We are a start-up that writes software for flying without satellite signals, by camera and inertial sensing. Our first partners, university labs and inspection teams, need an aircraft that already carries the sensors, so that they can fly trials this year. The product is a research quadcopter with landing gear. Two people bring it by car, fly several times a day and change batteries between flights.

It carries our navigation camera looking straight down (37 × 37 × 22 mm, four M2 threads at 30 × 30, C-mount lens) and our inertial unit (24 × 24 × 10 mm). These two must not move against each other. A second camera must be aimed in flight and stay level. Our computer board is 76 × 100 mm, with four M3 threads at 58 × 86. Its logs must be read with the housing shut. Partners own chargers for 22.2 V lithium packs.

| Need | Target or limit |
|---|---|
| Volume | 20 a year |
| Cost | €7,000 each, sensors included; €5,000 for all tooling |
| Added equipment | 1 kg |
| Peak thrust | 45 N a rotor |
| Hover without added equipment | 27 min at 800 W |
| Take-off mass, all aboard | 11 kg at most |
| Transport | Case 900 × 900 × 800 mm inside; readied without tools |
| Hard landing | 3 g on one side, at 11 kg |
| Height under the cameras | 250 mm, for long grass |
| Aimed camera | Straight down to 25° up, 130° to each side, level in a 40° bank, 100°/s |
| Rotor vibration at the navigation sensors | Cut to a third in hover |
| Weather | Dry, 0 to 40 °C |

---

**What a flight and a bad landing ask**

I budget 7.0 kg ready to fly and 8.0 kg with the added equipment, but I load the frame at the 11 kg limit. A 3 g landing on one side is then 3 × 11 × 9.81 = 324 N on one skid. In flight, each arm carries 45 N at its end. Stiffness matters as much as strength, because the rotors shake the frame at the speeds where the cameras work.

**Large rotors that still fit the case**

Hover power falls as rotor diameter grows. I take 560 mm propellers. At 457 mm, the same lift needs about 560/457 = 1.22 times the power. That is 980 W, or 440 Wh in 27 minutes, which nearly empties a 488 Wh supply. The motors stand 504 mm from the centre, which leaves about 140 mm between neighbouring tips.

With fixed blades the aircraft is about 1,110 mm long and wide even at their best angle, 45°, so it misses the case. I hinge each blade 25 mm from the rotor's axis. Folded inward by hand, the blades lie within the pods' width of about 810 mm. Each turns on a steel bush between a milled yoke and a 2 mm strap, so its bolt is drawn tight without gripping the blade. A 28 g blade with its centre of mass about 120 mm out pulls 0.028 × 0.12 × 471² = 745 N at 4,500 rpm. Half of that in the strap gives 373/14 = 27 MPa beside its slots.

The motor is a direct-drive outrunner of 280 rpm/V. It gives 0.034 N m/A, so 1.2 N m at 35 A. An ideal rotor needs 0.82 N m for 45 N at 4,500 rpm, so the propeller must reach 69% of ideal. That is possible, but it needs a thrust stand. A circlip passes the thrust to the lower of two 688 bearings, which sits against a shoulder in the base.

**Arm roots that don't rock**

The arms are bought carbon tube, 35 × 33 mm. Full thrust bends one by 45 × 304 mm = 13.7 N m at the outer clamp, only 16 MPa. Stiffness sets the diameter: a 25 × 23 tube has 35% of this one's.

A single thick plate would have to take that moment in bending. I use two thin aluminium plates, 2 and 1.5 mm, with 73 mm between them. Two milled clamps, 57 mm apart, hold each arm, and the outer one carries 45 × 361/57 = 285 N. Sheet cheeks join the clamps as shear webs. An aluminium sleeve protects the tube at the outer clamp, and a nylon plug supports it at the inner one. The tube itself has no holes.

**Tall legs beside the cameras**

The cameras hang under the body, so the legs are tall and stand to the sides. Vertical struts would put the skids 325 mm apart. Splaying them by 9° gives 482 mm and a steadier stance, at the price of a bending moment. The landing load acts 73 mm outside the bracket's mouth, so each 18 × 0.6 mm strut sees 162 × 73/138 = 86 MPa, against about 500 MPa at yield. The skids' ends, loaded 95 mm outside the T-joints, see more: 162 × 95/108 = 143 MPa. Two stays above each bracket carry the leg's moment to the upper plate, so the lower one needn't take it alone.

**A quiet place for the navigation sensors**

Camera and inertial unit share one 1.5 mm aluminium plate on four silicone balls of 0.6 N/mm. With about 150 g on them, they swing at √(2,400/0.15)/2π = 20 Hz. If 45 N takes 4,500 rpm, hover at 7 kg takes about 2,780 rpm, or 46 Hz. The plate then passes 1/((46/20)² − 1) = 0.23 of the motion. Harder mounts would bring the two frequencies together.

The autopilot sits on foam where two ribs cross under the upper plate, as the thin sheet alone would flex there.

**Aiming the second camera**

Three like hollow-shaft motors turn it in pan, roll and tilt. Geared servos would be cheaper, but their backlash shows in the picture. The camera sits 17 mm to starboard to balance the tilt motor. The remaining tilt imbalance is estimated at 2 N mm, against 30 N mm rated. Leads run through the motors and in slit channels along the arms. Hard stops stand 5° beyond each range.

**Batteries that slide out behind**

Packs under the belly would block the cameras. Two 22.2 V, 11 Ah packs therefore hang at the sides in folded trays, each held by two straps. They slide out to the rear. Together they hold 488 Wh; 27 minutes at 800 W takes 360 Wh, or 74%. Hover draws 36 A. Full thrust draws about 145 A, shared by two 90 A plugs.

Two 4 mm supply wires and a signal lead run inside each arm to a controller in the pod. The pod's metal lid cools it. As the aircraft flies only in dry weather, lids and housing have open air slots, with no seals.

**Twenty aircraft without costly tools**

Moulds for nose, belly and cover would exceed the tooling limit, so these are sintered from nylon powder, as are pods and T-joints. Carbon plates and legs would be lighter. Laser-cut 7075 sheet and sawn 7075 tube cost less, and the mass limit leaves room for them, though the hover target doesn't. Only the rubber feet need a mould, a simple two-plate one.

**Building and opening it**

Each arm is bonded in a jig and finished with its motor before it meets the frame. The clamps are dowelled and screwed to the lower plate. The arm slides in to its shoulder, is clocked by a screw tip, and is clamped. Brackets, trays, belly, nose and legs follow, then the upper plate, autopilot and cover. The belly comes off by six screws from below. A USB-C socket in the tail reads the logs with everything shut.

**The brief, answered**

- **Volume and cost:** not costed, so neither the €7,000 nor the €5,000 is shown until parts, sensors and the foot mould are priced. Printed nylon, cut sheet and bought tube suit 20 a year and serve the price.
- **Added equipment, 1 kg:** missed until it has a mount, whose place and fixings have to be worked out. The load is taken at the frame's centre. Rated motor torque holds 22.5 N a rotor, or 9.2 kg in all, which is to be tested.
- **Peak thrust, 45 N:** to be tested.
- **Hover, 27 min:** missed until the aircraft gets lighter, and then to be tested. It holds on the 7.0 kg budget. The aluminium parts may bring the aircraft to about 8.5 kg with its leads. Power would then be near 1,070 W, and 27 minutes would empty the packs. With 1 kg added, the motors would also run just above their rated torque. So 1.5 kg must come out: carbon plates and legs are a start, at a higher price, and the rest has to be found part by part.
- **Take-off mass, 11 kg:** met, at 8.0 kg on the budget and about 9.5 kg on the heavier estimate.
- **Case:** met, at about 810 × 810 × 682 mm with the blades folded. Blades, packs, straps and plugs are readied by hand.
- **Landing:** to be tested by a drop, with some sideways drag.
- **Height under the cameras:** met, at about 300 mm with the aimed camera at its worst angle.
- **Aimed camera:** the joints reach 90° down, 40° up and 150° to each side, but the view 25° up is missed to the sides. At 130° a battery tray stands 64 mm above the camera and 174 mm away, and hides all above 20°. Staying level in a 40° bank is met looking ahead, with 45° of roll, but missed looking sideways to the low side. There 30° of upward tilt would fall 10° short, so the joint reaches 40°, but the packs hide the view. A new place for packs or gimbal that keeps the packs out of view up to that angle has to be worked out. Near 90° to each side a leg strut also crosses the picture, about 170 mm from the camera. You have yet to say whether it may, or the legs must move. The 100°/s is to be tested.
- **Vibration:** to be tested; 0.23 is calculated.
- **Sensors, computer, chargers and logs:** met by M2 holes at 30 × 30 mm on the sensors' shared plate, M3 holes at 58 × 86 mm, 22.2 V packs and the tail socket.
- **Weather:** dry use only; cooling at 40 °C is to be tested.

Three weak spots remain. The arms swing sideways at an estimated 63 to 66 Hz, which the rotors pass on the way to full thrust; how far they then swing has to be worked out. Some modes in which the legs swing are estimated at 43 to 46 Hz, and hover at 7 kg is at 46 Hz. Struts or brackets must change until these modes lie clear of hover at every load, and the first aircraft gets a tap test. And it must not be run up tied down by its skids: a leg bracket is estimated to yield at 37 N from one rotor, below full thrust. Milling the brackets from 7075 instead of 6061 would raise that only to about 37 × 500/276 = 67 N, while two rotors on one side may load a leg like 90 N from one. So it must be tied down by its four arms, close to the frame, where they bend less than in flight, and a yellow label on each skid says so.

The model that follows still has the full weight, legs that may swing at hover speed and the packs in the aimed camera's view, and no mount for added equipment. All four hold up delivery to your partners; lighter plates or legs need the tap test and the drop again.

design.py (build123d, millimetres) builds the pieces and their assembly, and ends with product, the parts list, where each made piece names the folder of its shop programs. Its other words: bodies: what moves as one, the first standing still; joins: how the copies of a body hold; joints: a tree, each at 0 in the pose drawn; stops: copies that meet at the end of a range; cables: drawn only; order: each copy with the way it comes from, and how far; show: about six seconds of the product at work; yearly: how many are made in a year; spec: the ratings, loads, sizes and flows of such a product; drives: what moves each axis; tools: tool points with their payload; balances: it walks, flies, swims or balances. Part 1 of 4:

FILE: design.py
"""Research quadcopter for visual-inertial navigation. The nose points to -y; port is +x."""

import functools
import math

from build123d import *


UP = (Align.CENTER, Align.CENTER, Align.MIN)
DOWN = (Align.CENTER, Align.CENTER, Align.MAX)
SIDES = (1, -1)  # port, starboard

# Holes for screws
M2_CLEAR, M3_CLEAR, M4_CLEAR = 2.4, 3.4, 4.5
CLINCH_HOLE = 4.2  # self-clinching nut M3
INSERT_HOLE, INSERT_DEPTH, INSERT_BOSS = 4, 7.5, 9  # heat-set insert M3 x 6
PILOT, SMALL_PILOT = 2.3, 1.7  # thread-forming screws 2.9 and 2.2
POST_D, NUT_TRAP, WASHER_T = 7, 2.2, 0.5
PRINT_PLAY = 0.2

LOWER_Z, LOWER_T = 515, 2
UPPER_Z, UPPER_T = 590, 1.5
BAY_Z = LOWER_Z + LOWER_T
BAY_H = UPPER_Z - BAY_Z
ROOF_Z = UPPER_Z + UPPER_T
PLATE_HALF = 124
EAR_NECK, LOWER_EAR_HALF, UPPER_EAR_HALF = (160, 22), 29, 23
LOWER_EAR_TIP, UPPER_EAR_TIP = (236, 11), (208, 20)
SLOT_PLAY = 0.2
EDGE_BREAK = 0.3  # round the outline and the windows of both plates, on both faces
LUG_OVER, LUG_GAP, KEY_HOLE = 16, 104, 4
RIB_T, RIB_H, RIB_END_H, RIB_HALF, RIB_TAB, RIB_TAB_RS = 1.2, 13, 4, 126, 8, (18, 68, 118)  # under the autopilot

# Arms: starboard front, port front, port rear, starboard rear
ARM_TURNS = (225, 315, 45, 135)
ARM_Z, DIHEDRAL, ARM_L = 522, 6, 507
TUBE_D, TUBE_WALL, TUBE_FROM, TUBE_L = 35, 1, 136, 315  # carbon
SLEEVE_D, SLEEVE_L, SLEEVE_SEAT_D = 38, 54, 40
SLEEVE_RIB_D, SLEEVE_RIB_W, SLEEVE_RIB_AT, SLEEVE_TAPER = 42, 3, 11, 6
SLEEVE_GLUE, SLEEVE_SHY = 0.06, 0.1  # gaps to the tube and, at the rib, to the outer clamp
LOCK_HOLE = 3  # reamed, for the tip of the screw that clocks the arm
PLUG_BORE, PLUG_L, PLUG_FLANGE = 28.5, 13, 1.5
PLUG_FIT = TUBE_D - 2 * TUBE_WALL - 0.2  # glued
INNER_R, OUTER_R = 143, 200
CLAMP_W, CLAMP_T, CLAMP_SCREW_Y, CLAMP_SLIT, CLAMP_LUG = 55, 6, 24, 2, 7.5
CLAMP_TOP_W, CLAMP_TOP_Y = 43, 18
CLAMP_PLAY, CLAMP_RING, CLAMP_POST, CLAMP_TAP, CLAMP_CORNER, CLAMP_FILLET = 0.06, 3, 7.5, 7, 1, 3.5
DOWEL_D, DOWEL_L, DOWEL_Y = 3, 6, 15  # keys a clamp to the lower plate
CHEEK_T, CHEEK_FOOT, CHEEK_LOW, CHEEK_HIGH = 1.2, 11.5, 16, 10  # its edge and lower screws over the arm's axis, its upper screws under the plate

# Motor pod
POD_D, POD_H, POD_WALL, POD_TOP_BEVEL, POD_FOOT_R = 92, 44, 1.6, 5, 4
SOCKET_D, SOCKET_END, NECK_X = 40, -129, -66
POD_BANDS = ((-117, 48, 24), (-78, 44, 14))  # middle, diameter, width
PINCH_Y, PINCH_H, SLIT = 24.5, 11, 2
PILLAR_D, POD_POST_D = 5, 7.6  # the metal sleeves round the motor screws
LID_D, LID_T = 82, 1.2
PILLAR_L = POD_H - LID_T
LAMP_D, LAMP_Z, LAMP_X = 10, -10, 48
ESC_D, ESC_SCREW_Y, ESC_TOP = 58, 12, 7
PHASE_Y, PHASE_PITCH = 23, 5

# Outrunner 7010, heights from the face of its base
MOTOR_D, MOTOR_BOLT_R = 78, 34
BASE_T, BASE_PILOT_D, BASE_PILOT_H, BASE_SPOKE, BASE_WINDOW = 5, 26, 1.5, 8, (14.5, 36.5)
BEARING_D, BEARING_W, SHAFT_D, BEARING_SHOULDER = 16, 5, 8, 13  # bearing 688
BEARING_SEAT, SLIDING_SEAT = BEARING_D - 0.01, BEARING_D + 0.01  # the lower bearing is pressed in, the upper one slides
PRELOAD_D, PRELOAD_BORE, PRELOAD_T, PRELOAD_H = 15.6, 12.8, 0.2, 0.9  # wave washer: 1.88 high when free, 20 N as fitted
TOWER_D, TOWER_H, TOWER_STEP_D = 22, 33, 25
PRELOAD_Z = TOWER_H - BEARING_W - PRELOAD_H
STATOR_D, STATOR_Z, STACK, COIL_OVER, SLOTS = 70, 13, 10, 3.5, 24
AIR_GAP, POLES, MAGNET_RING_D, MAGNET_Z, MAGNET_H = 0.3, 28, 75.4, 12, 12
MAGNET_W, MAGNET_T, TOOTH_W = 5, 1, 2.8
SHIM_D, SHIM_T = 10.4, 0.5
BELL_Z, BELL_TOP, BELL_BEVEL, BELL_BORE = 6.5, 36, 3, 75.5
BELL_ROOF = TOWER_H + SHIM_T
BELL_SPOKES, BELL_SPOKE, BELL_WINDOW = 6, 6, (17.5, 33.5)
HUB_D, MOTOR_H = 29, 40
SHAFT_HEAD_D, SHAFT_HEAD_H, SHAFT_TIGHT = 11, 3, 0.03
SHAFT_HEAD_FIT, SHAFT_RELIEF = SHAFT_HEAD_D - 0.04, 1
CLIP_T, CLIP_GROOVE_D, CLIP_GROOVE_W = 0.8, 7.6, 0.9  # DIN 471 8 x 0.8
CLIP_Z = -SHIM_T - CLIP_T
SHAFT_END, CENTRE_DEPTH = -3.5, 2

# Folding propeller, 22 inch
ROTOR_ANGLES = (-19, 82, 16, 18)
ROTOR_HANDS = (1, -1, 1, -1)  # 1 turns anticlockwise from above
BLADE_PIVOT, BLADE_ROOT_D, BLADE_ROOT_H = 25, 16, 10
YOKE_T, YOKE_W, YOKE_SCREW_Y, STRAP_T, STRAP_W = 6, 13, 11, 2, 13
PIVOT_D, PIVOT_PLAY, PIVOT_BORE, PIVOT_SEAT = 8, 0.05, 4.2, 0.8
WAVE_D, WAVE_BORE, WAVE_T, WAVE_H = 14, 8.2, 0.15, 0.6  # 1.08 high when free, 25 N as fitted
BLADE_WASHER_T = 1.6
BLADE_FOLD = (-125, 152)  # until a blade meets a yoke screw
YOKE_TOP = MOTOR_H + YOKE_T
BLADE_Z = YOKE_TOP + WAVE_H + SHIM_T + BLADE_ROOT_H / 2
STRAP_Z = BLADE_Z + BLADE_ROOT_H / 2 + BLADE_WASHER_T
PIVOT_L = STRAP_Z - YOKE_TOP + PIVOT_SEAT
BLADE_ROWS = (  # from the pivot, chord, thickness, pitch angle, leading edge, rise
    (3, 12, 7, 0, 6, 0), (16, 15, 6.5, 8, 7, 0), (38, 32, 5.5, 21, 12, -1), (66, 50, 4.6, 20, 17, -1), (102, 49, 3.8, 15, 17, 0),
    (150, 40, 3, 11, 14, 1), (200, 29, 2.2, 8, 10, 2), (238, 19, 1.6, 7, 5, 2), (255, 8, 1.2, 7, -2, 1))

# Legs
BALL_D, BALL_DEPTH, BALL_SPAN = 36, 26, 400
SKID_X, LEG_Y, SPLAY = 241, 24, 9
SKID_D, STRUT_D, LEG_WALL, STRUT_L, STRUT_Y = 16, 18, 0.6, 487, 85
SKID_L = BALL_SPAN + 2 * (BALL_DEPTH - BALL_D / 2)
LABEL_L, LABEL_T = 100, 0.2  # between the T-joints
LEG_L = (LOWER_Z - BALL_D / 2) / math.cos(math.radians(SPLAY))
LEG_TOP_X = SKID_X - LEG_L * math.sin(math.radians(SPLAY))
BRACKET_BOSS_D, BRACKET_H, BRACKET_FLOOR, BRACKET_PAD_T, BRACKET_PLAY = 23, 36, 5, 7.5, 0.06
BRACKET_PAD_W, BRACKET_WEB, BRACKET_SCREW, BRACKET_BOLT_Z = 29, 4, (10.5, 66), -24
STAY_T, STAY_FOOT_H, STAY_ROOT, STAY_TOP, STAY_FILLET = 8, 7, 10, 6, 2  # carries a leg's moment up to the upper plate
STRUT_FOOT = LEG_L - BRACKET_FLOOR - STRUT_L
TEE_L, TEE_H, TEE_SLEEVE_D, TEE_SOCKET_D, TEE_SCREW = 40, 48, 22, 24, (14.5, 14)

# Housing
WALL = 1.5
HULL_Z, HULL_HALF, HULL_BEVEL = 426, 97, 7
NOSE_Y, NOSE_HALF, SEAM_Y = -175, 52, -130
TAIL_Y, TAIL_HALF = 130, 67
FLOOR_Z = HULL_Z + WALL
HULL_PLAN = (HULL_HALF, NOSE_Y, NOSE_HALF, TAIL_Y, TAIL_HALF)
SHELF_Z, SHELF_PLAN = 613, (88, -160, 50, 127, 63)
DOME_PLAN = (86, -122, 54, 124, 62)
CROWN_Z, CROWN_PLAN = 650, (69, -88, 49, 86, 52)
COVER_SCREWS = [(x, y) for x in (-80, 80) for y in (-66, 66)]
COVER_WALL, COVER_FOOT = 1.2, 2.5
BELLY_LUG_OUT, BELLY_LUG_L, BELLY_LUG_T = 3.7, 12, 3  # the belly hangs on outside lugs, screwed from below
BELLY_LUGS = ([(s * (HULL_HALF + BELLY_LUG_OUT), y, 90 - 90 * s) for s in SIDES for y in (-70, 56)]
              + [(s * 40, TAIL_Y + BELLY_LUG_OUT, 90) for s in SIDES])
BELLY_SCREWS = [(x, y) for x, y, _ in BELLY_LUGS]
FLOOR_RIB_XS, FLOOR_RIB_YS, FLOOR_RIB_W, FLOOR_RIB_H = (-37, 45), (-102, -22, 52), 1.2, 7.5
NOSE_TOP_SCREWS = [(-69, -151), (69, -151)]
NOSE_LOW_SCREWS = [(-36, -162), (36, -162)]
CHIN_ANGLE, CHIN_Y, CHIN_BARREL_D, CHIN_BARREL_H = 25, -153, 40, 9
CHIN_DEPTH, CHIN_SCREW = 10, 14
CHIN_Z = HULL_Z + (SEAM_Y - CHIN_Y) * math.tan(math.radians(CHIN_ANGLE))
STATUS_LED = (-16, 535)
PANEL_AT, PANEL_L, PANEL_TAB, PANEL_TAB_T, PANEL_TAB_Y = 118, 148, 12, 2.5, 52
PANEL_POINT, PANEL_FOOT, PANEL_NOTCH_Y = 2.5, 6, 64
PANEL_TURNS = (0, 90, 180)
BUTTON_Z, BUTTON_D, BUTTON_DEPTH, BUTTON_TRAVEL = 496, 12, 23, 1.5
BUTTON_PANEL = 2
DATA_X, DATA_Z, DATA_SCREW = 35, 498, 10  # the computer's socket in the tail
GROMMET_HOLE, GROMMET_BORE = 12, 8

# Batteries
PACK_L, PACK_W, PACK_H, PACK_Y = 180, 46, 84, -22
TRAY_X, TRAY_Z, TRAY_T, TRAY_R, TRAY_LIP = 104.5, 410, 1.5, 1.5, 12
TRAY_L, TRAY_W, TRAY_Y = 192, 51, -26
TRAY_H, TRAY_RELIEF = LOWER_Z - TRAY_Z, 7
TRAY_FLANGE, TRAY_FLANGE_L, TRAY_SCREW_X, TRAY_SCREW_YS = 17, 96, 9, (-40, 0, 40)
GRIP_W, GRIP_L, GRIP_T, GRIP_XS = 8, 160, 1, (7.5, 43.5)  # non-slip strips under a pack
PACK_X, PACK_Z = TRAY_X + TRAY_T + PACK_W / 2, TRAY_Z + TRAY_T + GRIP_T
PACK_TOP = TRAY_T + GRIP_T + PACK_H  # over the tray's underside
BELT_W, BELT_T, BELT_Y = 20, 1.2, 62
REST_Y, REST_Z, REST_W = 32, 442, 8  # ribs on the belly that the trays lean on
SHOE_T, SHOE_H, SHOE_SCREW_X = 10, 46, 13
INLET_Y, INLET_Z, INLET_SCREW = 84, 474, 16

# Avionics
BOARD_W, BOARD_CORNER, BOARD_T, BOARD_GAP = 116, 18, 2, 6
BOARD_Z = BAY_Z + BOARD_GAP
BOARD_TOP = BOARD_Z + BOARD_T
BOARD_SCREWS = [(x, y) for x in (-52, 52) for y in (-20, 20)]
OUTLET_MOUTH, FEED_X, FEED_MOUTH = 70, 15, 62
OUTLET_PINS, FEED_PINS = (15.4, 7.2, 2.7), (24.6, 10.9, 3.8)  # XT60PW and XT90PW: behind the mouth, pitch, hole
RAIL_Y, RAIL_XS = -50, (-21, -7, 7, 21)  # plugs for the autopilot, radio, gimbal and computer
DECK_Z, DECK_T, DECK_Y, DECK_W, DECK_L = 452, 2, -25, 170, 130
DECK_SCREWS = [(x, y) for x in (-79, 79) for y in (-58, 58)]
COMPUTER_X, COMPUTER_HOLES = 24, [(x, y) for x in (-29, 29) for y in (-43, 43)]
USB_X, USB_YS, USB_H = -38, (-30, -10, 10, 30), 11  # the computer's sockets
USB_SHELL, USB_GRIP, USB_DEPTH = (12, 4.5, 12), (16, 8, 28), 9  # USB-A
RADIO_X, RADIO_H, RADIO_HOLES = -52, 13, [(0, -22), (0, 22)]  # under the deck, clear of the USB plugs
PAD_L, PAD_W, PAD_T = 40, 20, 3
AUTOPILOT_W, AUTOPILOT_L, AUTOPILOT_H, RECEIVER_Y = 48, 84, 18, -78
DAMPER_GAP, DAMPER_NECK = 9.5, 7  # on four balls of 0.6 N/mm the sensors swing at 20 Hz, under half the rotors' speed in hover
SENSOR_Z, SENSOR_T, IMU_X, LENS_ROOM = FLOOR_Z + DAMPER_GAP, 1.5, 36, 3
SENSOR_DAMPERS = [(x, y) for x in (-25, 33) for y in (-22, 22)]  # round the sensors' centre of mass
CAMERA_HOLES = [(x, y) for x in (-15, 15) for y in (-15, 15)]
IMU_HOLES = [(IMU_X - 8, -8), (IMU_X + 8, 8)]
DRIVER_Y, DRIVER_Z, DRIVER_HOLES = 18, 434, [(-15, -15), (15, 15)]

# Downward camera and antennas
LENS_Y, LENS_D, LENS_END = 86, 38, 362
LENS_MOUNT_D = 25.4  # C mount, 1 inch x 32
HOOD_Z, HOOD_H, HOOD_D, HOOD_RIM, HOOD_NECK_D, HOOD_NECK_H = 349, 21, 49, 2, 41.5, 5
HOOD_FIT, HOOD_GRIP, HOOD_BORE, HOOD_STEP, HOOD_WALL = LENS_D + PRINT_PLAY, 8, 35, 1.5, 1.6
STUB_Y, STUB_D, STUB_H = -141, 33, 68
WHIP_AT, WHIP_L = (-78, 96), 118
SMA_D, SMA_HOLE, SMA_NUT, SMA_WALL, SMA_POCKET = 6.35, 6.6, 2, 2, 1.5  # SMA, 1/4-36
SMA_L, SMA_FLATS, STUB_SEAT, WHIP_SEAT = 10, 8, 7.5, 5  # 6 of the socket stand over its nut; each antenna tightens on its mating face
HOLDER_Z, HOLDER_L, HOLDER_D, HOLDER_TIES, HOLDER_Y = 250, 46, 22, (13, 39), 15
LEAD_D, LEAD_Y, LEAD_TIE_Z = 2.5, STRUT_D / 2 + 1.4, LEG_L - 72  # the receiver's lead on the strut
DIPOLE_ANGLE, DIPOLE_FROM, DIPOLE_STEM_D, DIPOLE_STEM, DIPOLE_SPAN = 50, 10, 4, 86, 78

# Gimbal, from the point where its roll and tilt axes cross
GIMBAL_Y, GIMBAL_Z = -64, 346  # the pan axis, and the height of the other two
PAN_Y, CAMERA_X = 15, -17  # these offsets balance it about the pan and roll axes
TORQUER_D, TORQUER_H, TORQUER_BORE, TORQUER_SCREW = 28, 15, 8, 8  # the bore passes a six-pole JST-SH plug
PAN_FACE, ROLL_FACE, TILT_FACE = 54, 35, 23  # the rotors' faces
GIMBAL_PAD_D, GIMBAL_ARM_W, GIMBAL_ARM_T = 31, 15, 9
DUCT_D, DUCT_SLIT, HARNESS_D = 5.5, 2.2, 1.8  # the leads are laid in through the slit
PAN_ARM_Y, PAN_ARM_Z = ROLL_FACE + TORQUER_H + GIMBAL_ARM_T / 2, PAN_FACE - GIMBAL_ARM_T / 2
ROLL_ARM_X, ROLL_ARM_Y = CAMERA_X + TILT_FACE + TORQUER_H + GIMBAL_ARM_T / 2, ROLL_FACE - GIMBAL_ARM_T / 2
GIMBAL_GRIP = 5  # plastic under the head of a motor screw
GIMBAL_RANGES, OVERRUN = {"pan": (-150, 150), "roll": (-45, 45), "tilt": (-40, 90)}, 5  # the stops stand that far beyond each range
STOP_RS, STOP_ARC, STOP_L = (14.6, 17), 24, 9  # lugs beside the roll and tilt motors
STOP_POST_D, STOP_POST_L = 6, 20  # the pan arm meets it
STOP_POST_R = (GIMBAL_ARM_W + STOP_POST_D) / 2 / math.sin(math.radians(GIMBAL_RANGES["pan"][1] + OVERRUN))
GIMBAL_PLATE_Z, GIMBAL_PLATE_T = GIMBAL_Z + PAN_FACE + TORQUER_H, 1.5
DAMPER_Z = HULL_Z - DAMPER_GAP
DAMPERS = [(x, y) for x in (-28, 28) for y in (-28, 28)]
SHELL_W, SHELL_L, SHELL_H, SHELL_Y, SHELL_BARREL_D, SHELL_FRONT = 44, 48, 42, -2, 26, -33
MODULE_W, MODULE_L, MODULE_H, MODULE_Y, M12_LENS_D = 20, 16, 24, -4, 14
GYRO_W, GYRO_H, GYRO_T, GYRO_Z = 12, 10, 2.5, 5  # on the module's side
SHELL_SCREWS = [(13, -9), (13, 9)]


def turned(turn, r, t):
    """A place in plan: r along the direction turn, t to the left of it."""
    c, s = math.cos(math.radians(turn)), math.sin(math.radians(turn))
    return r * c - t * s, r * s + t * c


def arm_height(r):
    """Height of an arm's axis over the lower plate."""
    return ARM_Z + r * math.tan(math.radians(DIHEDRAL)) - BAY_Z


def octagon(half, front, front_half, rear, rear_half):
    """Plan of the housing: a rectangle with its corners cut at 45 degrees."""
    port = [(front_half, front), (half, front + half - front_half), (half, rear - half + rear_half), (rear_half, rear)]
    return port + [(-x, y) for x, y in reversed(port)]


def facing(origin, way):
    """A place whose z axis points that way."""
    return Plane(origin, z_dir=way).location


FLIP = Rot(180, 0, 0)
CLAMP_SCREWS, PLATE_SCREWS = ([turned(a, r, s * t) for a in ARM_TURNS for r in (INNER_R, OUTER_R) for s in SIDES] for t in (CLAMP_SCREW_Y, CLAMP_TOP_Y))
DOWELS = [turned(a, r, DOWEL_Y) for a in ARM_TURNS for r in (INNER_R, OUTER_R)]
STAYS = [(s * LEG_TOP_X, LEG_Y + v * BRACKET_SCREW[1]) for s in SIDES for v in SIDES]
LEG_SCREWS = [(x + u * BRACKET_SCREW[0], y) for x, y in STAYS for u in SIDES]
TRAY_SCREWS = [(s * (TRAY_X + TRAY_SCREW_X), TRAY_Y + y) for s in SIDES for y in TRAY_SCREW_YS]
SLEEVE_FROM = (OUTER_R + CLAMP_T / 2 + SLEEVE_SHY + SLEEVE_RIB_D / 2 * math.sin(math.radians(DIHEDRAL))) / math.cos(math.radians(DIHEDRAL)) - SLEEVE_RIB_AT
LOCK_Z = OUTER_R / math.cos(math.radians(DIHEDRAL)) - SLEEVE_SEAT_D / 2 * math.tan(math.radians(DIHEDRAL)) - SLEEVE_FROM
LOCK = Plane((SLEEVE_SEAT_D / 2, 0, LOCK_Z), z_dir=Vector(1, 0, 0).rotate(Axis.Y, DIHEDRAL))  # on the sleeve, in line with the lock screw
CHIN = Plane((0, CHIN_Y, CHIN_Z - HULL_Z), x_dir=(1, 0, 0), z_dir=Vector(0, 0, -1).rotate(Axis.X, -CHIN_ANGLE))
BRACKET_TOP = Plane.XY.rotated((0, SPLAY, 0))


# ---------------------------------------------------------------- Centre frame

def ear_points(turn, width, tip):
    half = [(INNER_R - 8, width), (INNER_R + 5, width), EAR_NECK, (OUTER_R - 6, width), (OUTER_R + 4, width), tip]
    return [turned(turn, r, -t) for r, t in half] + [turned(turn, r, t) for r, t in reversed(half)]


def plate_cutouts():
    """What both plates have: slots for the panels' tabs, and a window in each ear."""
    with BuildSketch() as cutouts:
        for turn in ARM_TURNS:
            with Locations(turned(turn, (INNER_R + OUTER_R) / 2, 0)):
                RectangleRounded(40, 24, 11, rotation=turn)
        for turn in PANEL_TURNS:
            with Locations(*[turned(turn, PANEL_AT + PANEL_TAB_T / 2, s * PANEL_TAB_Y) for s in SIDES]):
                Rectangle(PANEL_TAB_T + 2 * SLOT_PLAY, PANEL_TAB + 2 * SLOT_PLAY, rotation=turn)
    return cutouts.sketch


def make_lower_plate():
    lugs = ((-PLATE_HALF, LEG_Y - LUG_GAP / 2), (LEG_Y + LUG_GAP / 2, PLATE_HALF))
    with BuildPart() as plate:
        with BuildSketch() as flat:
            Rectangle(2 * PLATE_HALF, 2 * TAIL_Y - 1)
            for front, rear in lugs:  # for the legs; each reaches an arm's outer clamp
                with Locations((0, (front + rear) / 2)):
                    RectangleRounded(2 * (LEG_TOP_X + LUG_OVER), rear - front, 8)
            with Locations((0, SEAM_Y)):
                RectangleRounded(88, 76, 8)  # tongue for the nose
            for turn in ARM_TURNS:
                Polygon(*ear_points(turn, LOWER_EAR_HALF, LOWER_EAR_TIP), align=None)
            with Locations(*[(x, y - 3) for x, y in BELLY_SCREWS if y > TAIL_Y]):
                SlotOverall(20, 14, rotation=90)  # over the belly's rear lugs
            fillet(flat.vertices().filter_by(lambda v: math.hypot(v.X, v.Y) > LOWER_EAR_TIP[0] or abs(abs(v.Y - LEG_Y) - LUG_GAP / 2) + abs(abs(v.X) - PLATE_HALF) < 0.01), 8)
        extrude(amount=LOWER_T)
        with BuildSketch() as windows:
            Polygon(*octagon(85, -116, 58, -26, 84), align=None)
            Polygon(*octagon(85, 26, 84, 112, 62), align=None)
            Rectangle(170, 28)
            with Locations((0, -142)):
                Rectangle(56, 32)
            with Locations((98.5, 0), (-98.5, 0)):
                Rectangle(15, 84)
            with Locations((146, -78), (-146, -78)):
                Rectangle(32, 32)
            fillet(windows.vertices().filter_by(lambda v: abs(abs(v.Y) - 26.5) > 1), 6)
        extrude(amount=LOWER_T, mode=Mode.SUBTRACT)
        extrude(plate_cutouts(), LOWER_T, mode=Mode.SUBTRACT)
        with Locations(*CLAMP_SCREWS, *BOARD_SCREWS, *TRAY_SCREWS, *NOSE_LOW_SCREWS, *[turned(a, OUTER_R, 0) for a in ARM_TURNS]):
            Hole(M3_CLEAR / 2)
        with Locations(*DOWELS):
            Hole((DOWEL_D + SLOT_PLAY) / 2)
        with Locations(*BELLY_SCREWS):
            Hole(CLINCH_HOLE / 2)
        with Locations(*LEG_SCREWS):
            Hole(M4_CLEAR / 2)
    return plate.part


def make_upper_plate():
    """The autopilot sits where two ribbed strips cross, which run from clamp to clamp."""
    rear, front = STAYS[0][1], STAYS[1][1]
    tip = LEG_TOP_X + STAY_TOP
    with BuildPart() as plate:
        with BuildSketch() as flat:
            Polygon((PLATE_HALF, front - 22), (tip, front - 6), (tip, front + 6), (PLATE_HALF, front + 18), align=None)  # lugs for the legs' stays
            Polygon((PLATE_HALF, rear - 18), (tip, rear - 6), (tip, rear + 6), (tip - 22, rear + 28), (PLATE_HALF, rear + 6), align=None)
            fillet(flat.vertices().group_by(Axis.X)[-1], 4)
            mirror(about=Plane.YZ)
            Polygon(*octagon(*HULL_PLAN), align=None)
            Rectangle(2 * PLATE_HALF, 2 * PLATE_HALF)
            for turn in ARM_TURNS:
                Polygon(*ear_points(turn, UPPER_EAR_HALF, UPPER_EAR_TIP), align=None)
        extrude(amount=UPPER_T, dir=(0, 0, 1))
        with BuildSketch() as windows:
            Polygon((24, -14), (68, -58), (86, -58), (112, -32), (112, 58), (68, 58), (24, 14), align=None)
            Polygon((11, -42), (11, -109), (65, -109), (82, -92), (32, -42), align=None)
            mirror(about=Plane.YZ)
            Polygon((32, 42), (82, 92), (60, 114), (-60, 114), (-82, 92), (-32, 42), align=None)
            Polygon(*octagon(70, -167, 44, -120, 60), align=None)
            fillet(windows.vertices(), 6)
        extrude(amount=UPPER_T, dir=(0, 0, 1), mode=Mode.SUBTRACT)
        extrude(plate_cutouts(), UPPER_T, mode=Mode.SUBTRACT)
        with BuildSketch():  # for the ribs' tabs
            for r in RIB_TAB_RS:
                with PolarLocations(r, len(ARM_TURNS), ARM_TURNS[0]):
                    Rectangle(RIB_TAB + 2 * SLOT_PLAY, RIB_T + 2 * SLOT_PLAY)
        extrude(amount=UPPER_T, mode=Mode.SUBTRACT)
        with Locations(*PLATE_SCREWS, *STAYS, *NOSE_TOP_SCREWS):
            Hole(M3_CLEAR / 2)
        with Locations(*COVER_SCREWS):
            Hole(CLINCH_HOLE / 2)
    return plate.part


def plate_rib(lap):
    """Bonded under the upper plate, along y = 0; the two ribs halve into each other, lap being the height of the open end of its slot."""
    with BuildPart() as rib:
        with BuildSketch():
            Polygon((-RIB_HALF, 0), (-RIB_HALF, -RIB_END_H), (-RIB_HALF / 3, -RIB_H), (RIB_HALF / 3, -RIB_H), (RIB_HALF, -RIB_END_H), (RIB_HALF, 0), align=None)
            with Locations(*[(s * r, 0) for r in RIB_TAB_RS for s in SIDES]):
                Trapezoid(RIB_TAB, UPPER_T - 0.1, 70, align=(Align.CENTER, Align.MIN))
            with Locations((0, lap)):
                Rectangle(RIB_T + 2 * SLOT_PLAY, RIB_H + SLOT_PLAY, mode=Mode.SUBTRACT)
        extrude(amount=RIB_T)
    return rib.part


def make_first_rib():
    return plate_rib(-RIB_H)


def make_second_rib():
    return plate_rib(0)


def clamp_outline(r):
    """A clamp lies with x across the arm, y up and z outward; the origin is on the arm's axis."""
    foot, top = -arm_height(r), BAY_H - arm_height(r)
    half = [(CLAMP_W / 2, foot), (CLAMP_W / 2, CLAMP_LUG), (CLAMP_TOP_W / 2, CLAMP_LUG), (CLAMP_TOP_W / 2, top)]
    with BuildSketch() as outline:
        Polygon(*half, *[(-x, y) for x, y in reversed(half)], align=None)
        inside = outline.vertices().filter_by(lambda v: abs(v.X) < CLAMP_W / 2 - 1 and v.Y < top - 1)
        fillet(outline.vertices() - inside, CLAMP_CORNER)
        fillet(outline.vertices().filter_by(lambda v: math.dist((abs(v.X), v.Y), half[2]) < 0.01), CLAMP_FILLET)
    return outline.sketch


def clamp_window(r, bore):
    top = BAY_H - arm_height(r) - CLAMP_RING
    with BuildSketch() as window:
        Rectangle(CLAMP_TOP_W - 2 * CLAMP_POST, top, align=(Align.CENTER, Align.MIN))
        Circle(bore / 2 + CLAMP_RING, mode=Mode.SUBTRACT)
        fillet(window.vertices(), CLAMP_FILLET)
    return window.sketch


def cheek_screws(r):
    """Their heights over the arm's axis."""
    return CHEEK_LOW, BAY_H - arm_height(r) - CHEEK_HIGH


def clamp(r, bore):
    """A collar that stands between the plates; a screw from below draws its slit shut."""
    foot, top = -arm_height(r), BAY_H - arm_height(r)
    with BuildPart() as part:
        extrude(clamp_outline(r), CLAMP_T / 2, both=True)
        extrude(clamp_window(r, bore), CLAMP_T, both=True, mode=Mode.SUBTRACT)
        Cylinder((bore + CLAMP_PLAY) / 2, 4 * CLAMP_T, rotation=(-DIHEDRAL, 0, 0), mode=Mode.SUBTRACT)
        Box(CLAMP_W, CLAMP_SLIT, 2 * CLAMP_T, align=(Align.MIN, Align.CENTER, Align.CENTER), mode=Mode.SUBTRACT)
        with Locations(facing((CLAMP_SCREW_Y, 0, 0), (0, 1, 0))):
            Cylinder(M3_CLEAR / 2, -foot, align=DOWN, mode=Mode.SUBTRACT)
            Cylinder(3 / 2, CLAMP_LUG + CLAMP_FILLET, align=UP, mode=Mode.SUBTRACT)  # M3
        with Locations(facing((-CLAMP_SCREW_Y, foot, 0), (0, 1, 0))):
            Cylinder(3 / 2, CLAMP_TAP + 1, align=UP, mode=Mode.SUBTRACT)  # M3
        with Locations(facing((DOWEL_Y, foot, 0), (0, 1, 0))):
            Cylinder(DOWEL_D / 2, DOWEL_L - LOWER_T + 1, align=UP, mode=Mode.SUBTRACT)
        with Locations(*[facing((s * CLAMP_TOP_Y, top, 0), (0, 1, 0)) for s in SIDES],
                       *[facing((s * CLAMP_TOP_W / 2, y, 0), (s, 0, 0)) for s in SIDES for y in cheek_screws(r)]):
            Cylinder(3 / 2, CLAMP_TAP - 0.5, align=DOWN, mode=Mode.SUBTRACT)  # M3
    return part.part


def make_inner_clamp():
    return clamp(INNER_R, TUBE_D)


def make_outer_clamp():
    with BuildPart() as part:
        add(clamp(OUTER_R, SLEEVE_SEAT_D))
        with Locations(facing((0, 0, 0), (0, 1, 0))):
            Cylinder(3 / 2, arm_height(OUTER_R), align=DOWN, mode=Mode.SUBTRACT)  # M3 for the lock screw
    return part.part


def make_root_cheek():
    """Shear web, screwed to the sides of both clamps; x is the distance from the centre, y the height over the lower plate."""
    near, far, top = INNER_R - CLAMP_T / 2 - 1, OUTER_R + CLAMP_T / 2 + 1, BAY_H - SLOT_PLAY
    with BuildPart() as cheek:
        with BuildSketch() as flat:
            Polygon((near, arm_height(near) + CHEEK_FOOT), (far, arm_height(far) + CHEEK_FOOT), (far, top), (near, top), align=None)
            fillet(flat.vertices(), 2)
            with Locations(((near + far) / 2, (arm_height((near + far) / 2) + CHEEK_FOOT + top) / 2)):
                SlotOverall(34, 18, mode=Mode.SUBTRACT)
        extrude(amount=CHEEK_T)
        with Locations(*[(r, arm_height(r) + y) for r in (INNER_R, OUTER_R) for y in cheek_screws(r)]):
            Hole(M3_CLEAR / 2)
    return cheek.part


# ---------------------------------------------------------------- Arm

def make_arm_tube():
    with BuildPart() as tube:
        with BuildSketch(Plane.YZ):
            Circle(TUBE_D / 2)
            Circle(TUBE_D / 2 - TUBE_WALL, mode=Mode.SUBTRACT)
        extrude(amount=TUBE_L)
    return tube.part


def make_root_sleeve():
    """Its rib is the shoulder that the arm is pushed home to."""
    inside, outside, seat = TUBE_D / 2 + SLEEVE_GLUE, SLEEVE_D / 2, SLEEVE_SEAT_D / 2
    rib, rib_end = SLEEVE_RIB_D / 2, SLEEVE_RIB_AT + SLEEVE_RIB_W
    with BuildPart() as sleeve:
        with BuildSketch(Plane.XZ):
            Polygon((inside + 0.4, 0), (seat - 0.8, 0), (seat, 0.8), (seat, SLEEVE_RIB_AT), (rib, SLEEVE_RIB_AT), (rib, rib_end),
                    (outside, rib_end + SLEEVE_TAPER), (outside, SLEEVE_L - 0.3), (outside - 0.3, SLEEVE_L), (inside + 0.4, SLEEVE_L),
                    (inside, SLEEVE_L - 0.4), (inside, 0.4), align=None)
        revolve()
        with Locations(LOCK):
            Hole(LOCK_HOLE / 2, 4)
    return sleeve.part


def make_tube_plug():
    """Keeps the inner clamp from crushing the tube, and the tube's edge from the wires."""
    inside, fit = PLUG_BORE / 2, PLUG_FIT / 2
    with BuildPart() as plug:
        with BuildSketch(Plane.XZ):
            Polygon((inside + 0.8, -PLUG_FLANGE), (TUBE_D / 2 - 0.8, -PLUG_FLANGE), (TUBE_D / 2, 0.8 - PLUG_FLANGE), (TUBE_D / 2, 0), (fit, 0),
                    (fit, PLUG_L - 1), (fit - 0.5, PLUG_L), (inside + 0.4, PLUG_L), (inside, PLUG_L - 0.4), (inside, 0.8 - PLUG_FLANGE), align=None)
        revolve()
    return plug.part


def pod_neck(wall):
    """The blend from the tube socket into the drum."""
    with BuildPart() as neck:
        for x, width, height, corner in ((NECK_X, SOCKET_D, SOCKET_D, 19.5), (-50, 46, 41, 16), (-30, 66, 42, 7)):
            with BuildSketch(Plane.YZ.offset(x)):
                RectangleRounded(width - 2 * wall, height - 2 * wall, corner - wall)
        loft()
    return neck.part


def nut_trap():
    """The pocket that keeps a pinch nut from turning, and the way to it; z = 0 is the nut's seat."""
    with BuildPart() as trap:
        with BuildSketch():
            RegularPolygon((5.5 + PRINT_PLAY) / 2, 6, major_radius=False)
        extrude(amount=NUT_TRAP)
        with Locations((0, 0, NUT_TRAP)):
            Cylinder(3.7, 14, align=UP)
    return trap.part


def make_pod():
    r, h, lid_z = POD_D / 2, POD_H / 2, LID_T - POD_H / 2
    tube_end = TUBE_FROM + TUBE_L - ARM_L
    with BuildPart() as pod:
        with BuildSketch(Plane.XZ) as drum:
            Polygon((0, -h), (r, -h), (r, h - POD_TOP_BEVEL), (r - POD_TOP_BEVEL, h), (0, h), align=None)
            fillet(drum.vertices().group_by(Axis.Y)[0].sort_by(Axis.X)[-1], POD_FOOT_R)
        revolve()
        add(pod_neck(0))
        with BuildSketch(Plane.YZ.offset(SOCKET_END)):
            Circle(SOCKET_D / 2 - 0.05)
        extrude(amount=NECK_X - SOCKET_END + 2)
        for x, d, width in POD_BANDS:
            with BuildSketch():
                Polygon((x - width / 2, 0), (x + width / 2, 0), (x + width / 2, SOCKET_D / 2), (x + width / 2 - 3, d / 2), (x - width / 2 + 2, d / 2), (x - width / 2, d / 2 - 2), align=None)
            revolve(axis=Axis.X)
            with BuildSketch(Plane.XY.offset(PINCH_H / 2)):  # pinch ear
                with Locations((x, 3 - PINCH_Y)):
                    RectangleRounded(10, 15, 4)
            extrude(amount=-PINCH_H - NUT_TRAP)
        with Locations(facing((LAMP_X, 0, LAMP_Z), (1, 0, 0))):
            Cylinder(LAMP_D / 2 + 2.5, 4, align=DOWN)
        with BuildSketch(Plane.XZ):  # room for the controller, and the lid's rebate
            Polygon((0, -h), (LID_D / 2 + PRINT_PLAY, -h), (LID_D / 2 + PRINT_PLAY, lid_z), (LID_D / 2 - 2, lid_z), (LID_D / 2 - 2, lid_z + 1.5), (r - POD_WALL, lid_z + 3.5),
                    (r - POD_WALL, h - POD_TOP_BEVEL - 1), (r - POD_TOP_BEVEL - 1, h - POD_WALL), (0, h - POD_WALL), align=None)
        revolve(mode=Mode.SUBTRACT)
        with Locations(facing((SOCKET_END, 0, 0), (-1, 0, 0))):
            CounterSinkHole((TUBE_D + PRINT_PLAY) / 2, TUBE_D / 2 + 1, tube_end - SOCKET_END, 90)
        with BuildSketch(Plane.YZ.offset(tube_end - 1)):
            Circle(TUBE_D / 2 - 2)
        with BuildSketch(Plane.YZ.offset(-36)):
            Ellipse(25, 16)
        loft(mode=Mode.SUBTRACT)
        with BuildSketch(Plane.XY.offset(lid_z)):  # posts for the motor's pillars, tied to the wall
            with PolarLocations(MOTOR_BOLT_R, 4, 45):
                Circle(POD_POST_D / 2)
                Rectangle(7, 1.5, align=(Align.MIN, Align.CENTER))
        extrude(amount=POD_H - LID_T - 1)
        with PolarLocations(MOTOR_BOLT_R, 4, 45):
            Hole((PILLAR_D + PRINT_PLAY) / 2)
        with BuildSketch(Plane.XY.offset(h)):
            Circle(BASE_PILOT_D / 2 + PRINT_PLAY)
            with Locations((0, PHASE_Y)):
                SlotCenterToCenter(2 * PHASE_PITCH, 5)
        extrude(amount=-POD_WALL - 1, mode=Mode.SUBTRACT)
        with Locations(((SOCKET_END + NECK_X) / 2 - 1, -PINCH_Y, 0)):
            Box(NECK_X - SOCKET_END, 16, SLIT, mode=Mode.SUBTRACT)
        with Locations(*[(x, -PINCH_Y) for x, _, _ in POD_BANDS]):
            Hole(M3_CLEAR / 2)
        with Locations(*[(x, -PINCH_Y, PINCH_H / 2) for x, _, _ in POD_BANDS]):
            Cylinder(3.7, 16, align=UP, mode=Mode.SUBTRACT)
        with Locations(*[facing((x, -PINCH_Y, -PINCH_H / 2), (0, 0, -1)) for x, _, _ in POD_BANDS]):
            add(nut_trap(), mode=Mode.SUBTRACT)
        with Locations(facing((LAMP_X, 0, LAMP_Z), (1, 0, 0))):
            Hole((LAMP_D + PRINT_PLAY) / 2, 8)
    return pod.part


def make_motor_pillar():
    """Bonded in the pod, so that a motor screw is drawn tight on metal from lid to motor."""
    with BuildPart() as pillar:
        with BuildSketch(Plane.XZ) as section:
            Polygon((M3_CLEAR / 2, 0), (PILLAR_D / 2, 0), (PILLAR_D / 2, PILLAR_L), (M3_CLEAR / 2, PILLAR_L), align=None)
            chamfer(section.vertices().group_by(Axis.X)[-1], 0.2)
        revolve()
    return pillar.part


def make_pod_lid():
    """Closes the pod and cools its controller."""
    with BuildPart() as lid:
        Cylinder(LID_D / 2, LID_T, align=UP)
        with PolarLocations(MOTOR_BOLT_R, 4, 45):
            Hole(M3_CLEAR / 2)
        with GridLocations(0, 2 * ESC_SCREW_Y, 1, 2):
            Hole(M3_CLEAR / 2)
        with BuildSketch():  # air slots
            for middle in range(0, 360, 90):
                SlotArc(CenterArc((0, 0), MOTOR_BOLT_R, middle - 26, 52, mode=Mode.PRIVATE), 5)
        extrude(amount=LID_T, mode=Mode.SUBTRACT)
    return lid.part


# ---------------------------------------------------------------- Motor and propeller

def spoke_windows(radii, count, spoke, first):
    """Windows of a ring between spokes; the first spoke lies at that angle."""
    with BuildSketch() as windows:
        Circle(radii[1])
        Circle(radii[0], mode=Mode.SUBTRACT)
        with PolarLocations(0, count, first):
            Rectangle(radii[1] + 1, spoke, align=(Align.MIN, Align.CENTER), mode=Mode.SUBTRACT)
        fillet(windows.vertices(), 3.5)
    return windows.sketch


def make_motor_base():
    r, seat, sliding, shoulder, tower = MOTOR_D / 2, BEARING_SEAT / 2, SLIDING_SEAT / 2, BEARING_SHOULDER / 2, TOWER_D / 2
    with BuildPart() as base:
        with BuildSketch(Plane.XZ):
            Polygon((seat + 0.4, -BASE_PILOT_H), (BASE_PILOT_D / 2 - 0.4, -BASE_PILOT_H), (BASE_PILOT_D / 2, 0.4 - BASE_PILOT_H), (BASE_PILOT_D / 2, 0),
                    (r - 0.5, 0), (r, 0.5), (r, BASE_T - 0.5), (r - 0.5, BASE_T), (TOWER_STEP_D / 2, BASE_T), (TOWER_STEP_D / 2, STATOR_Z), (tower, STATOR_Z),
                    (tower, STATOR_Z + STACK), (tower - 1, STATOR_Z + STACK + 2), (tower - 1, TOWER_H), (sliding + 0.4, TOWER_H), (sliding, TOWER_H - 0.4),
                    (sliding, PRELOAD_Z), (shoulder, PRELOAD_Z), (shoulder, BEARING_W), (seat, BEARING_W), (seat, 0.4 - BASE_PILOT_H), align=None)
        revolve()
        extrude(spoke_windows(BASE_WINDOW, 4, BASE_SPOKE, 45), BASE_T, dir=(0, 0, 1), mode=Mode.SUBTRACT)
        with PolarLocations(MOTOR_BOLT_R, 4, 45):
            Hole(3 / 2)  # M3
    return base.part


def make_bell():
    r, bore, magnet_top = MOTOR_D / 2, BELL_BORE / 2, MAGNET_Z + MAGNET_H
    with BuildPart() as bell:
        with BuildSketch(Plane.XZ):
            Polygon((bore + 0.3, BELL_Z), (r, BELL_Z), (r, BELL_TOP - BELL_BEVEL), (r - BELL_BEVEL, BELL_TOP), (HUB_D / 2, BELL_TOP), (HUB_D / 2, MOTOR_H - 0.4),
                    (HUB_D / 2 - 0.4, MOTOR_H), (SHAFT_D / 2 + 0.5, MOTOR_H), (SHAFT_D / 2, MOTOR_H - 0.5), (SHAFT_D / 2, BELL_ROOF), (bore - 2.5, BELL_ROOF), (bore - 0.5, BELL_ROOF - 2),
                    (bore - 0.5, magnet_top), (bore, magnet_top), (bore, BELL_Z + 0.3), align=None)
        revolve()
        extrude(spoke_windows(BELL_WINDOW, BELL_SPOKES, BELL_SPOKE, 0), MOTOR_H, dir=(0, 0, 1), mode=Mode.SUBTRACT)
        with GridLocations(0, 2 * YOKE_SCREW_Y, 1, 2):
            Hole(3 / 2)  # M3
    return bell.part


def make_motor_shaft():
    """Its head takes the thrust and centres the yoke."""
    r, fit, head, top = SHAFT_D / 2, (SHAFT_D + SHAFT_TIGHT) / 2, SHAFT_HEAD_FIT / 2, MOTOR_H + SHAFT_HEAD_H
    with BuildPart() as shaft:
        with BuildSketch(Plane.XZ):
            Polygon((0, SHAFT_END + CENTRE_DEPTH), (CENTRE_DEPTH * math.tan(math.radians(30)), SHAFT_END), (r - 0.5, SHAFT_END), (r, SHAFT_END + 0.5),
                    (r, BELL_ROOF), (fit, BELL_ROOF), (fit, MOTOR_H), (head, MOTOR_H), (head, top - 0.5), (head - 0.5, top), (0, top), align=None)
            for z, width in ((CLIP_Z, CLIP_GROOVE_W), (MOTOR_H - SHAFT_RELIEF, SHAFT_RELIEF)):  # circlip groove and grinding relief
                with Locations((CLIP_GROOVE_D / 2, z)):
                    Rectangle(1, width, align=Align.MIN, mode=Mode.SUBTRACT)
        revolve()
    return shaft.part


def yoke_outline():
    with BuildSketch() as outline:
        SlotCenterToCenter(2 * BLADE_PIVOT, YOKE_W)
        Circle(HUB_D / 2)
        fillet(outline.vertices().filter_by(lambda v: abs(abs(v.Y) - YOKE_W / 2) < 0.01 and abs(v.X) < HUB_D / 2), 6)
    return outline.sketch


def make_yoke():
    with BuildPart() as yoke:
        extrude(yoke_outline(), YOKE_T, dir=(0, 0, 1))
        Hole(SHAFT_HEAD_D / 2)
        with Locations(FLIP):
            CounterSinkHole(SHAFT_HEAD_D / 2, SHAFT_HEAD_D / 2 + 0.4, 1, 90)
        with GridLocations(0, 2 * YOKE_SCREW_Y, 1, 2):
            Hole(M3_CLEAR / 2)
        with Locations((0, 0, YOKE_T)):
            with GridLocations(2 * BLADE_PIVOT, 0, 2, 1):
                CounterBoreHole(4 / 2, PIVOT_D / 2, PIVOT_SEAT)  # M4, and the seat of a pivot bush
    return yoke.part


def make_pivot_bush():
    """The blade turns on it, so that the blade bolt is drawn tight on metal."""
    inside, outside = PIVOT_BORE / 2, (PIVOT_D - PIVOT_PLAY) / 2
    with BuildPart() as bush:
        with BuildSketch(Plane.XZ) as section:
            Polygon((inside, 0), (outside, 0), (outside, PIVOT_L), (inside, PIVOT_L), align=None)
            chamfer(section.vertices().group_by(Axis.X)[-1], 0.3)
        revolve()
    return bush.part


def make_blade_strap():
    with BuildPart() as strap:
        with BuildSketch():
            SlotCenterToCenter(2 * BLADE_PIVOT, STRAP_W)
            with GridLocations(20, 0, 2, 1):
                SlotOverall(16, 6, mode=Mode.SUBTRACT)
        extrude(amount=STRAP_T)
        with GridLocations(2 * BLADE_PIVOT, 0, 2, 1):
            Hole(M4_CLEAR / 2)
    return strap.part


# ---------------------------------------------------------------- Legs

def bracket_outline():
    pad_y = BRACKET_SCREW[1]
    with BuildSketch() as outline:
        Rectangle(BRACKET_WEB, 2 * STRUT_Y)
        with GridLocations(0, 2 * pad_y, 1, 2):
            SlotOverall(BRACKET_PAD_W, 10)
        with GridLocations(0, 2 * STRUT_Y, 1, 2):
            Circle(BRACKET_BOSS_D / 2)
        for s in SIDES:
            with BuildLine():
                Polyline((-BRACKET_PAD_W / 2, s * pad_y), (BRACKET_PAD_W / 2, s * pad_y), (BRACKET_BOSS_D / 2, s * STRUT_Y), (-BRACKET_BOSS_D / 2, s * STRUT_Y), close=True)
            make_face()
        fillet(outline.vertices().filter_by(lambda v: abs(abs(v.X) - BRACKET_WEB / 2) < 0.01), 6.5)
    return outline.sketch

def make_leg_bracket():
    """Lies with z along the struts; its top is cut to the legs' splay."""
    with BuildPart() as bracket:
        with BuildSketch(Plane.XY.offset(-BRACKET_PAD_T)):
            add(bracket_outline())
        extrude(amount=2 * BRACKET_PAD_T)
        with Locations(*[(0, s * STRUT_Y) for s in SIDES]):
            Cylinder(BRACKET_BOSS_D / 2, BRACKET_H, align=DOWN)
        split(bisect_by=BRACKET_TOP, keep=Keep.BOTTOM)
        with Locations(*[facing((0, s * STRUT_Y, -BRACKET_H), (0, 0, -1)) for s in SIDES]):
            CounterSinkHole((STRUT_D + BRACKET_PLAY) / 2, STRUT_D / 2 + 0.5, BRACKET_H - BRACKET_FLOOR, 90)
        with Locations(*[facing((0, s * (STRUT_Y + BRACKET_BOSS_D / 2), BRACKET_BOLT_Z), (0, s, 0)) for s in SIDES]):
            Hole(M3_CLEAR / 2, BRACKET_BOSS_D + 1)
        with Locations(BRACKET_TOP):
            with GridLocations(2 * BRACKET_SCREW[0], 2 * BRACKET_SCREW[1], 2, 2):
                Hole(4 / 2)  # M4
    return bracket.part


def stay_outline():
    half = [(BRACKET_PAD_W / 2, 0), (BRACKET_PAD_W / 2, STAY_FOOT_H), (STAY_ROOT / 2, STAY_FOOT_H), (STAY_TOP / 2, BAY_H)]
    with BuildSketch() as outline:
        Polygon(*half, *[(-x, y) for x, y in reversed(half)], align=None)
        fillet(outline.vertices().group_by(Axis.Y)[1].sort_by(Axis.X)[1:3], STAY_FILLET)
    return outline.sketch


def make_leg_stay():
    """Stands on the lower plate, under the leg's screws, and holds the upper one: the plates take the leg's moment as push and pull."""
    with BuildPart() as stay:
        extrude(stay_outline(), STAY_T / 2, both=True)
        with Locations(*[facing((s * BRACKET_SCREW[0], STAY_FOOT_H, 0), (0, 1, 0)) for s in SIDES]):
            Cylinder(M4_CLEAR / 2, STAY_FOOT_H, align=DOWN, mode=Mode.SUBTRACT)
        with Locations(facing((0, BAY_H, 0), (0, 1, 0))):
            Hole(3 / 2, CLAMP_TAP)  # M3
    return stay.part


def make_strut():
    with BuildPart() as strut:
        with BuildSketch():
            Circle(STRUT_D / 2)
            Circle(STRUT_D / 2 - LEG_WALL, mode=Mode.SUBTRACT)
        extrude(amount=STRUT_L)
        with Locations(facing((0, 0, STRUT_L + BRACKET_FLOOR + BRACKET_BOLT_Z), (0, 1, 0))):
            Hole(M3_CLEAR / 2)
    return strut.part


def make_skid():
    with BuildPart() as skid:
        with BuildSketch(Plane.XZ):
            Circle(SKID_D / 2)
            Circle(SKID_D / 2 - LEG_WALL, mode=Mode.SUBTRACT)
        extrude(amount=SKID_L / 2, both=True)
    return skid.part


def make_skid_label():
    """Self-adhesive, over the upper half of a skid: a leg bracket yields if the aircraft is run up tied down here."""
    with BuildPart() as label:
        with BuildSketch(Plane.XZ):
            Circle(SKID_D / 2 + LABEL_T)
            Circle(SKID_D / 2, mode=Mode.SUBTRACT)
            Rectangle(2 * SKID_D, SKID_D, align=(Align.CENTER, Align.MAX), mode=Mode.SUBTRACT)
        extrude(amount=LABEL_L / 2, both=True)
    return label.part


def make_t_joint():
    """Slit down to the skid, so that two screws pinch both tubes."""
    screw_y, screw_z = TEE_SCREW
    heads, nuts = ([facing((side * PINCH_H / 2, s * screw_y, screw_z), (side, 0, 0)) for s in SIDES] for side in SIDES)
    with BuildPart() as tee:
        Cylinder(TEE_SLEEVE_D / 2, TEE_L, rotation=(90, 0, 0))
        with Locations((0, 0, TEE_H)):
            Cylinder(TEE_SOCKET_D / 2, TEE_H - 8, align=DOWN)
        chamfer(tee.edges().filter_by(GeomType.CIRCLE).filter_by(lambda e: e.is_closed and e.center().Z > 20 or abs(e.center().Y) > TEE_L / 2 - 0.1), 1)
        with Locations((0, 0, 8)):
            Cone(TEE_SLEEVE_D / 2 - 1, TEE_SOCKET_D / 2, 8, align=DOWN)
        with BuildSketch(Plane.YZ):
            Polygon((1 - TEE_L / 2, 5), (TEE_L / 2 - 1, 5), (TEE_L / 2 - 1, screw_z + 3), (9, screw_z + 16), (-9, screw_z + 16), (1 - TEE_L / 2, screw_z + 3), align=None)
        extrude(amount=PINCH_H / 2, both=True)
        with Locations(*nuts):
            Cylinder(4.4, NUT_TRAP, align=UP)
        with Locations(*[facing((0, s * TEE_L / 2, 0), (0, s, 0)) for s in SIDES]):
            CounterSinkHole((SKID_D + PRINT_PLAY) / 2, SKID_D / 2 + 0.6, TEE_L, 90)
        with Locations((0, 0, TEE_H)):
            CounterSinkHole((STRUT_D + PRINT_PLAY) / 2, STRUT_D / 2 + 0.7, TEE_H - STRUT_FOOT, 90)
        Box(SLIT, TEE_L + 2, TEE_H + 1, align=UP, mode=Mode.SUBTRACT)
        with Locations(*heads):
            Hole(M3_CLEAR / 2, PINCH_H)
            Cylinder(3.7, 10, align=UP, mode=Mode.SUBTRACT)
        with Locations(*nuts):
            add(nut_trap(), mode=Mode.SUBTRACT)
    return tee.part


def make_ball_tip():
    with BuildPart() as ball:
        with BuildSketch(Plane.XZ):
            Circle(BALL_D / 2)
            split(bisect_by=Plane.YZ)
            with Locations((0, BALL_D / 2 - BALL_DEPTH)):
                Rectangle(SKID_D / 2 + 0.05, BALL_D, align=Align.MIN, mode=Mode.SUBTRACT)
            with Locations((0, BALL_D / 2 - 3)):
                Rectangle(BALL_D, 4, align=Align.MIN, mode=Mode.SUBTRACT)  # a land round the mouth
        revolve()
    return ball.part


def dipole_places():
    return [Pos(0, HOLDER_Y, 0) * Rot(0, 180 + s * DIPOLE_ANGLE, 0) * Pos(0, 0, DIPOLE_FROM) for s in SIDES]


def make_antenna_holder():
    """A saddle that two ties draw on the strut, with a pad for the receiver and two antenna sockets."""
    with BuildPart() as holder:
        Cylinder(HOLDER_D / 2, HOLDER_L, align=UP)
        split(bisect_by=Plane.XZ, keep=Keep.BOTTOM)
        with Locations((0, HOLDER_D / 2, sum(HOLDER_TIES) / 2)):
            Box(14, 6, 20)
        with Locations((0, HOLDER_Y - 2, 2)):
            Box(12, 12, 12)
        with Locations(*dipole_places()):
            Cylinder(DIPOLE_STEM_D / 2 + 1.8, 2 * DIPOLE_FROM - 2)
        with Locations(*dipole_places()):
            Cylinder((DIPOLE_STEM_D + PRINT_PLAY) / 2, 20, align=UP, mode=Mode.SUBTRACT)
        Hole(STRUT_D / 2)
    return holder.part


# ---------------------------------------------------------------- Battery trays

def make_battery_tray():
    """x runs outward from the back of the wall, z up from the underside of the floor."""
    t = TRAY_T
    with BuildPart() as tray:
        with BuildSketch(Plane.XZ):
            with BuildLine():
                FilletPolyline((TRAY_FLANGE, TRAY_H - t / 2), (t / 2, TRAY_H - t / 2), (t / 2, t / 2), (TRAY_W - t / 2, t / 2), (TRAY_W - t / 2, TRAY_LIP), radius=TRAY_R + t / 2)
            trace(line_width=t)
        extrude(amount=TRAY_L / 2, both=True)
        with Locations(*[(0, s * (TRAY_L + TRAY_FLANGE_L) / 4, TRAY_H) for s in SIDES]):
            Box(3 * TRAY_FLANGE, (TRAY_L - TRAY_FLANGE_L) / 2, TRAY_RELIEF, align=DOWN, mode=Mode.SUBTRACT)
        with BuildSketch(Plane.YZ):
            add(tray_wall_cutouts())
        extrude(amount=t, mode=Mode.SUBTRACT)
        extrude(tray_floor_cutouts(), t, dir=(0, 0, 1), mode=Mode.SUBTRACT)
        with Locations(*[(TRAY_SCREW_X, y, TRAY_H) for y in TRAY_SCREW_YS]):
            Hole(CLINCH_HOLE / 2, t)
    return tray.part


def tray_wall_cutouts():
    with BuildSketch() as cutouts:
        with Locations(*[(s * BELT_Y, PACK_TOP + BELT_T / 2) for s in SIDES]):
            SlotOverall(BELT_W + 5, 4)
        with Locations(*[(s * BELT_Y, 44) for s in SIDES]):
            RectangleRounded(52, 70, 8)
        with Locations((0, 52)):
            RectangleRounded(56, 86, 8)
    return cutouts.sketch


def tray_floor_cutouts():
    with BuildSketch() as cutouts:
        with Locations(*[(TRAY_W / 2, y) for y in (-57, 0, 57)]):
            RectangleRounded(27, 49, 8)
        with Locations((TRAY_T + PACK_W / 2, 0)):
            with GridLocations(2 * SHOE_SCREW_X, TRAY_L - SHOE_T, 2, 2):
                Circle(M3_CLEAR / 2)
    return cutouts.sketch


def make_grip_strip():
    """Self-adhesive rubber; the straps press the pack on two of them."""
    with BuildPart() as strip:
        with BuildSketch():
            RectangleRounded(GRIP_W, GRIP_L, 2)
        extrude(amount=GRIP_T)
    return strip.part


def make_battery_shoe():
    """The stop that a pack is pushed against."""
    with BuildPart() as shoe:
        with BuildSketch(Plane.XZ):
            RectangleRounded(PACK_W, SHOE_H, 3, align=(Align.CENTER, Align.MIN))
        extrude(amount=SHOE_T / 2, both=True)
        with BuildSketch(Plane.XZ.offset(-SHOE_T / 2)):  # cored from behind
            with Locations((0, 12)):
                RectangleRounded(PACK_W - 2 * WALL, SHOE_H - 12 - WALL, 2, align=(Align.CENTER, Align.MIN))
            with Locations((0, WALL)):
                Rectangle(2 * SHOE_SCREW_X - POST_D, 12, align=(Align.CENTER, Align.MIN))
        extrude(amount=SHOE_T - WALL, mode=Mode.SUBTRACT)
        with Locations(*[Pos(s * SHOE_SCREW_X, 0, 0) * FLIP for s in SIDES]):
            Hole(PILOT / 2, 10)
    return shoe.part


# ---------------------------------------------------------------- Housing

@functools.cache
def hull(wall=0):
    """Nose and belly as one solid, z = 0 at its underside; with a wall, the room inside it."""
    with BuildPart() as body:
        with BuildSketch(Plane.XY.offset(wall)):
            Polygon(*octagon(*HULL_PLAN), align=None)
            if wall:
                offset(amount=-wall, kind=Kind.INTERSECTION)
        extrude(amount=UPPER_Z - HULL_Z)
        split(bisect_by=CHIN.offset(-wall), keep=Keep.BOTTOM)
        for x, y, way in ((HULL_HALF, 0, (1, 0, -1)), (-HULL_HALF, 0, (-1, 0, -1)), (0, TAIL_Y, (0, 1, -1))):
            split(bisect_by=Plane((x, y, HULL_BEVEL), z_dir=way).offset(-wall), keep=Keep.BOTTOM)
    return body.part


def seam_rim(side):
    """The rib round the mouth of the nose (-1) or the belly (1)."""
    with BuildPart() as rim:
        with BuildSketch(Plane.XZ.offset(-SEAM_Y)):
            Rectangle(2 * HULL_HALF + 2, 2 * (UPPER_Z - HULL_Z))
            with Locations((0, 8)):
                RectangleRounded(2 * HULL_HALF - 12, 2 * (UPPER_Z - HULL_Z), 10, align=(Align.CENTER, Align.MIN), mode=Mode.SUBTRACT)
        extrude(amount=-side * WALL)
        add(hull(), mode=Mode.INTERSECT)
    return rim.part


def make_nose():
    top, tongue = UPPER_Z - HULL_Z, LOWER_Z - HULL_Z
    with BuildPart() as nose:
        add(hull())
        add(hull(WALL), mode=Mode.SUBTRACT)
        split(bisect_by=Plane.XZ.offset(-SEAM_Y))
        add(seam_rim(-1))
        with Locations(*[(x, y, top) for x, y in NOSE_TOP_SCREWS], *[(x, y, tongue) for x, y in NOSE_LOW_SCREWS]):
            Cylinder(INSERT_BOSS / 2, INSERT_DEPTH + 2, align=DOWN)
        for x, y in NOSE_LOW_SCREWS:  # gussets
            with BuildSketch(Plane.YZ.offset(x)):
                Polygon((NOSE_Y + 1, tongue), (NOSE_Y + 1, tongue - 24), (y, tongue - 9), (y, tongue), align=None)
            extrude(amount=1.5, both=True)
        with Locations(*[(x, y, top) for x, y in NOSE_TOP_SCREWS], *[(x, y, tongue) for x, y in NOSE_LOW_SCREWS]):
            Hole(INSERT_HOLE / 2, INSERT_DEPTH)
        with Locations(CHIN.offset(-0.5)):
            Cone(CHIN_BARREL_D / 2, CHIN_BARREL_D / 2 - 2, CHIN_BARREL_H + 0.5, align=UP)
            with Locations((-CHIN_SCREW, -CHIN_SCREW), (CHIN_SCREW, CHIN_SCREW)):
                Cylinder(2.5, CHIN_DEPTH - 0.5, align=DOWN)
        with Locations(CHIN.offset(1)):
            Cone(M12_LENS_D / 2 + 4, CHIN_BARREL_D / 2 - 3.5, CHIN_BARREL_H - 1, align=UP, mode=Mode.SUBTRACT)
            Hole(M12_LENS_D / 2 + 0.3, 4)
        with Locations(CHIN.offset(-CHIN_DEPTH)):
            with Locations((-CHIN_SCREW, -CHIN_SCREW), (CHIN_SCREW, CHIN_SCREW)):
                Cylinder(SMALL_PILOT / 2, 7, align=UP, mode=Mode.SUBTRACT)
        with Locations(facing((STATUS_LED[0], NOSE_Y + 1, STATUS_LED[1] - HULL_Z), (0, 1, 0))):
            Cylinder(4.5, 5, align=UP)
            Cylinder(2.6, 12, mode=Mode.SUBTRACT)
    return nose.part


def inlet_places():
    """The battery sockets in the belly's sides: z outward, x upright, so that plus, the flat end, is on top in both."""
    return [Plane((s * HULL_HALF, INLET_Y, INLET_Z - HULL_Z), x_dir=(0, 0, 1), z_dir=(s, 0, 0)).location for s in SIDES]
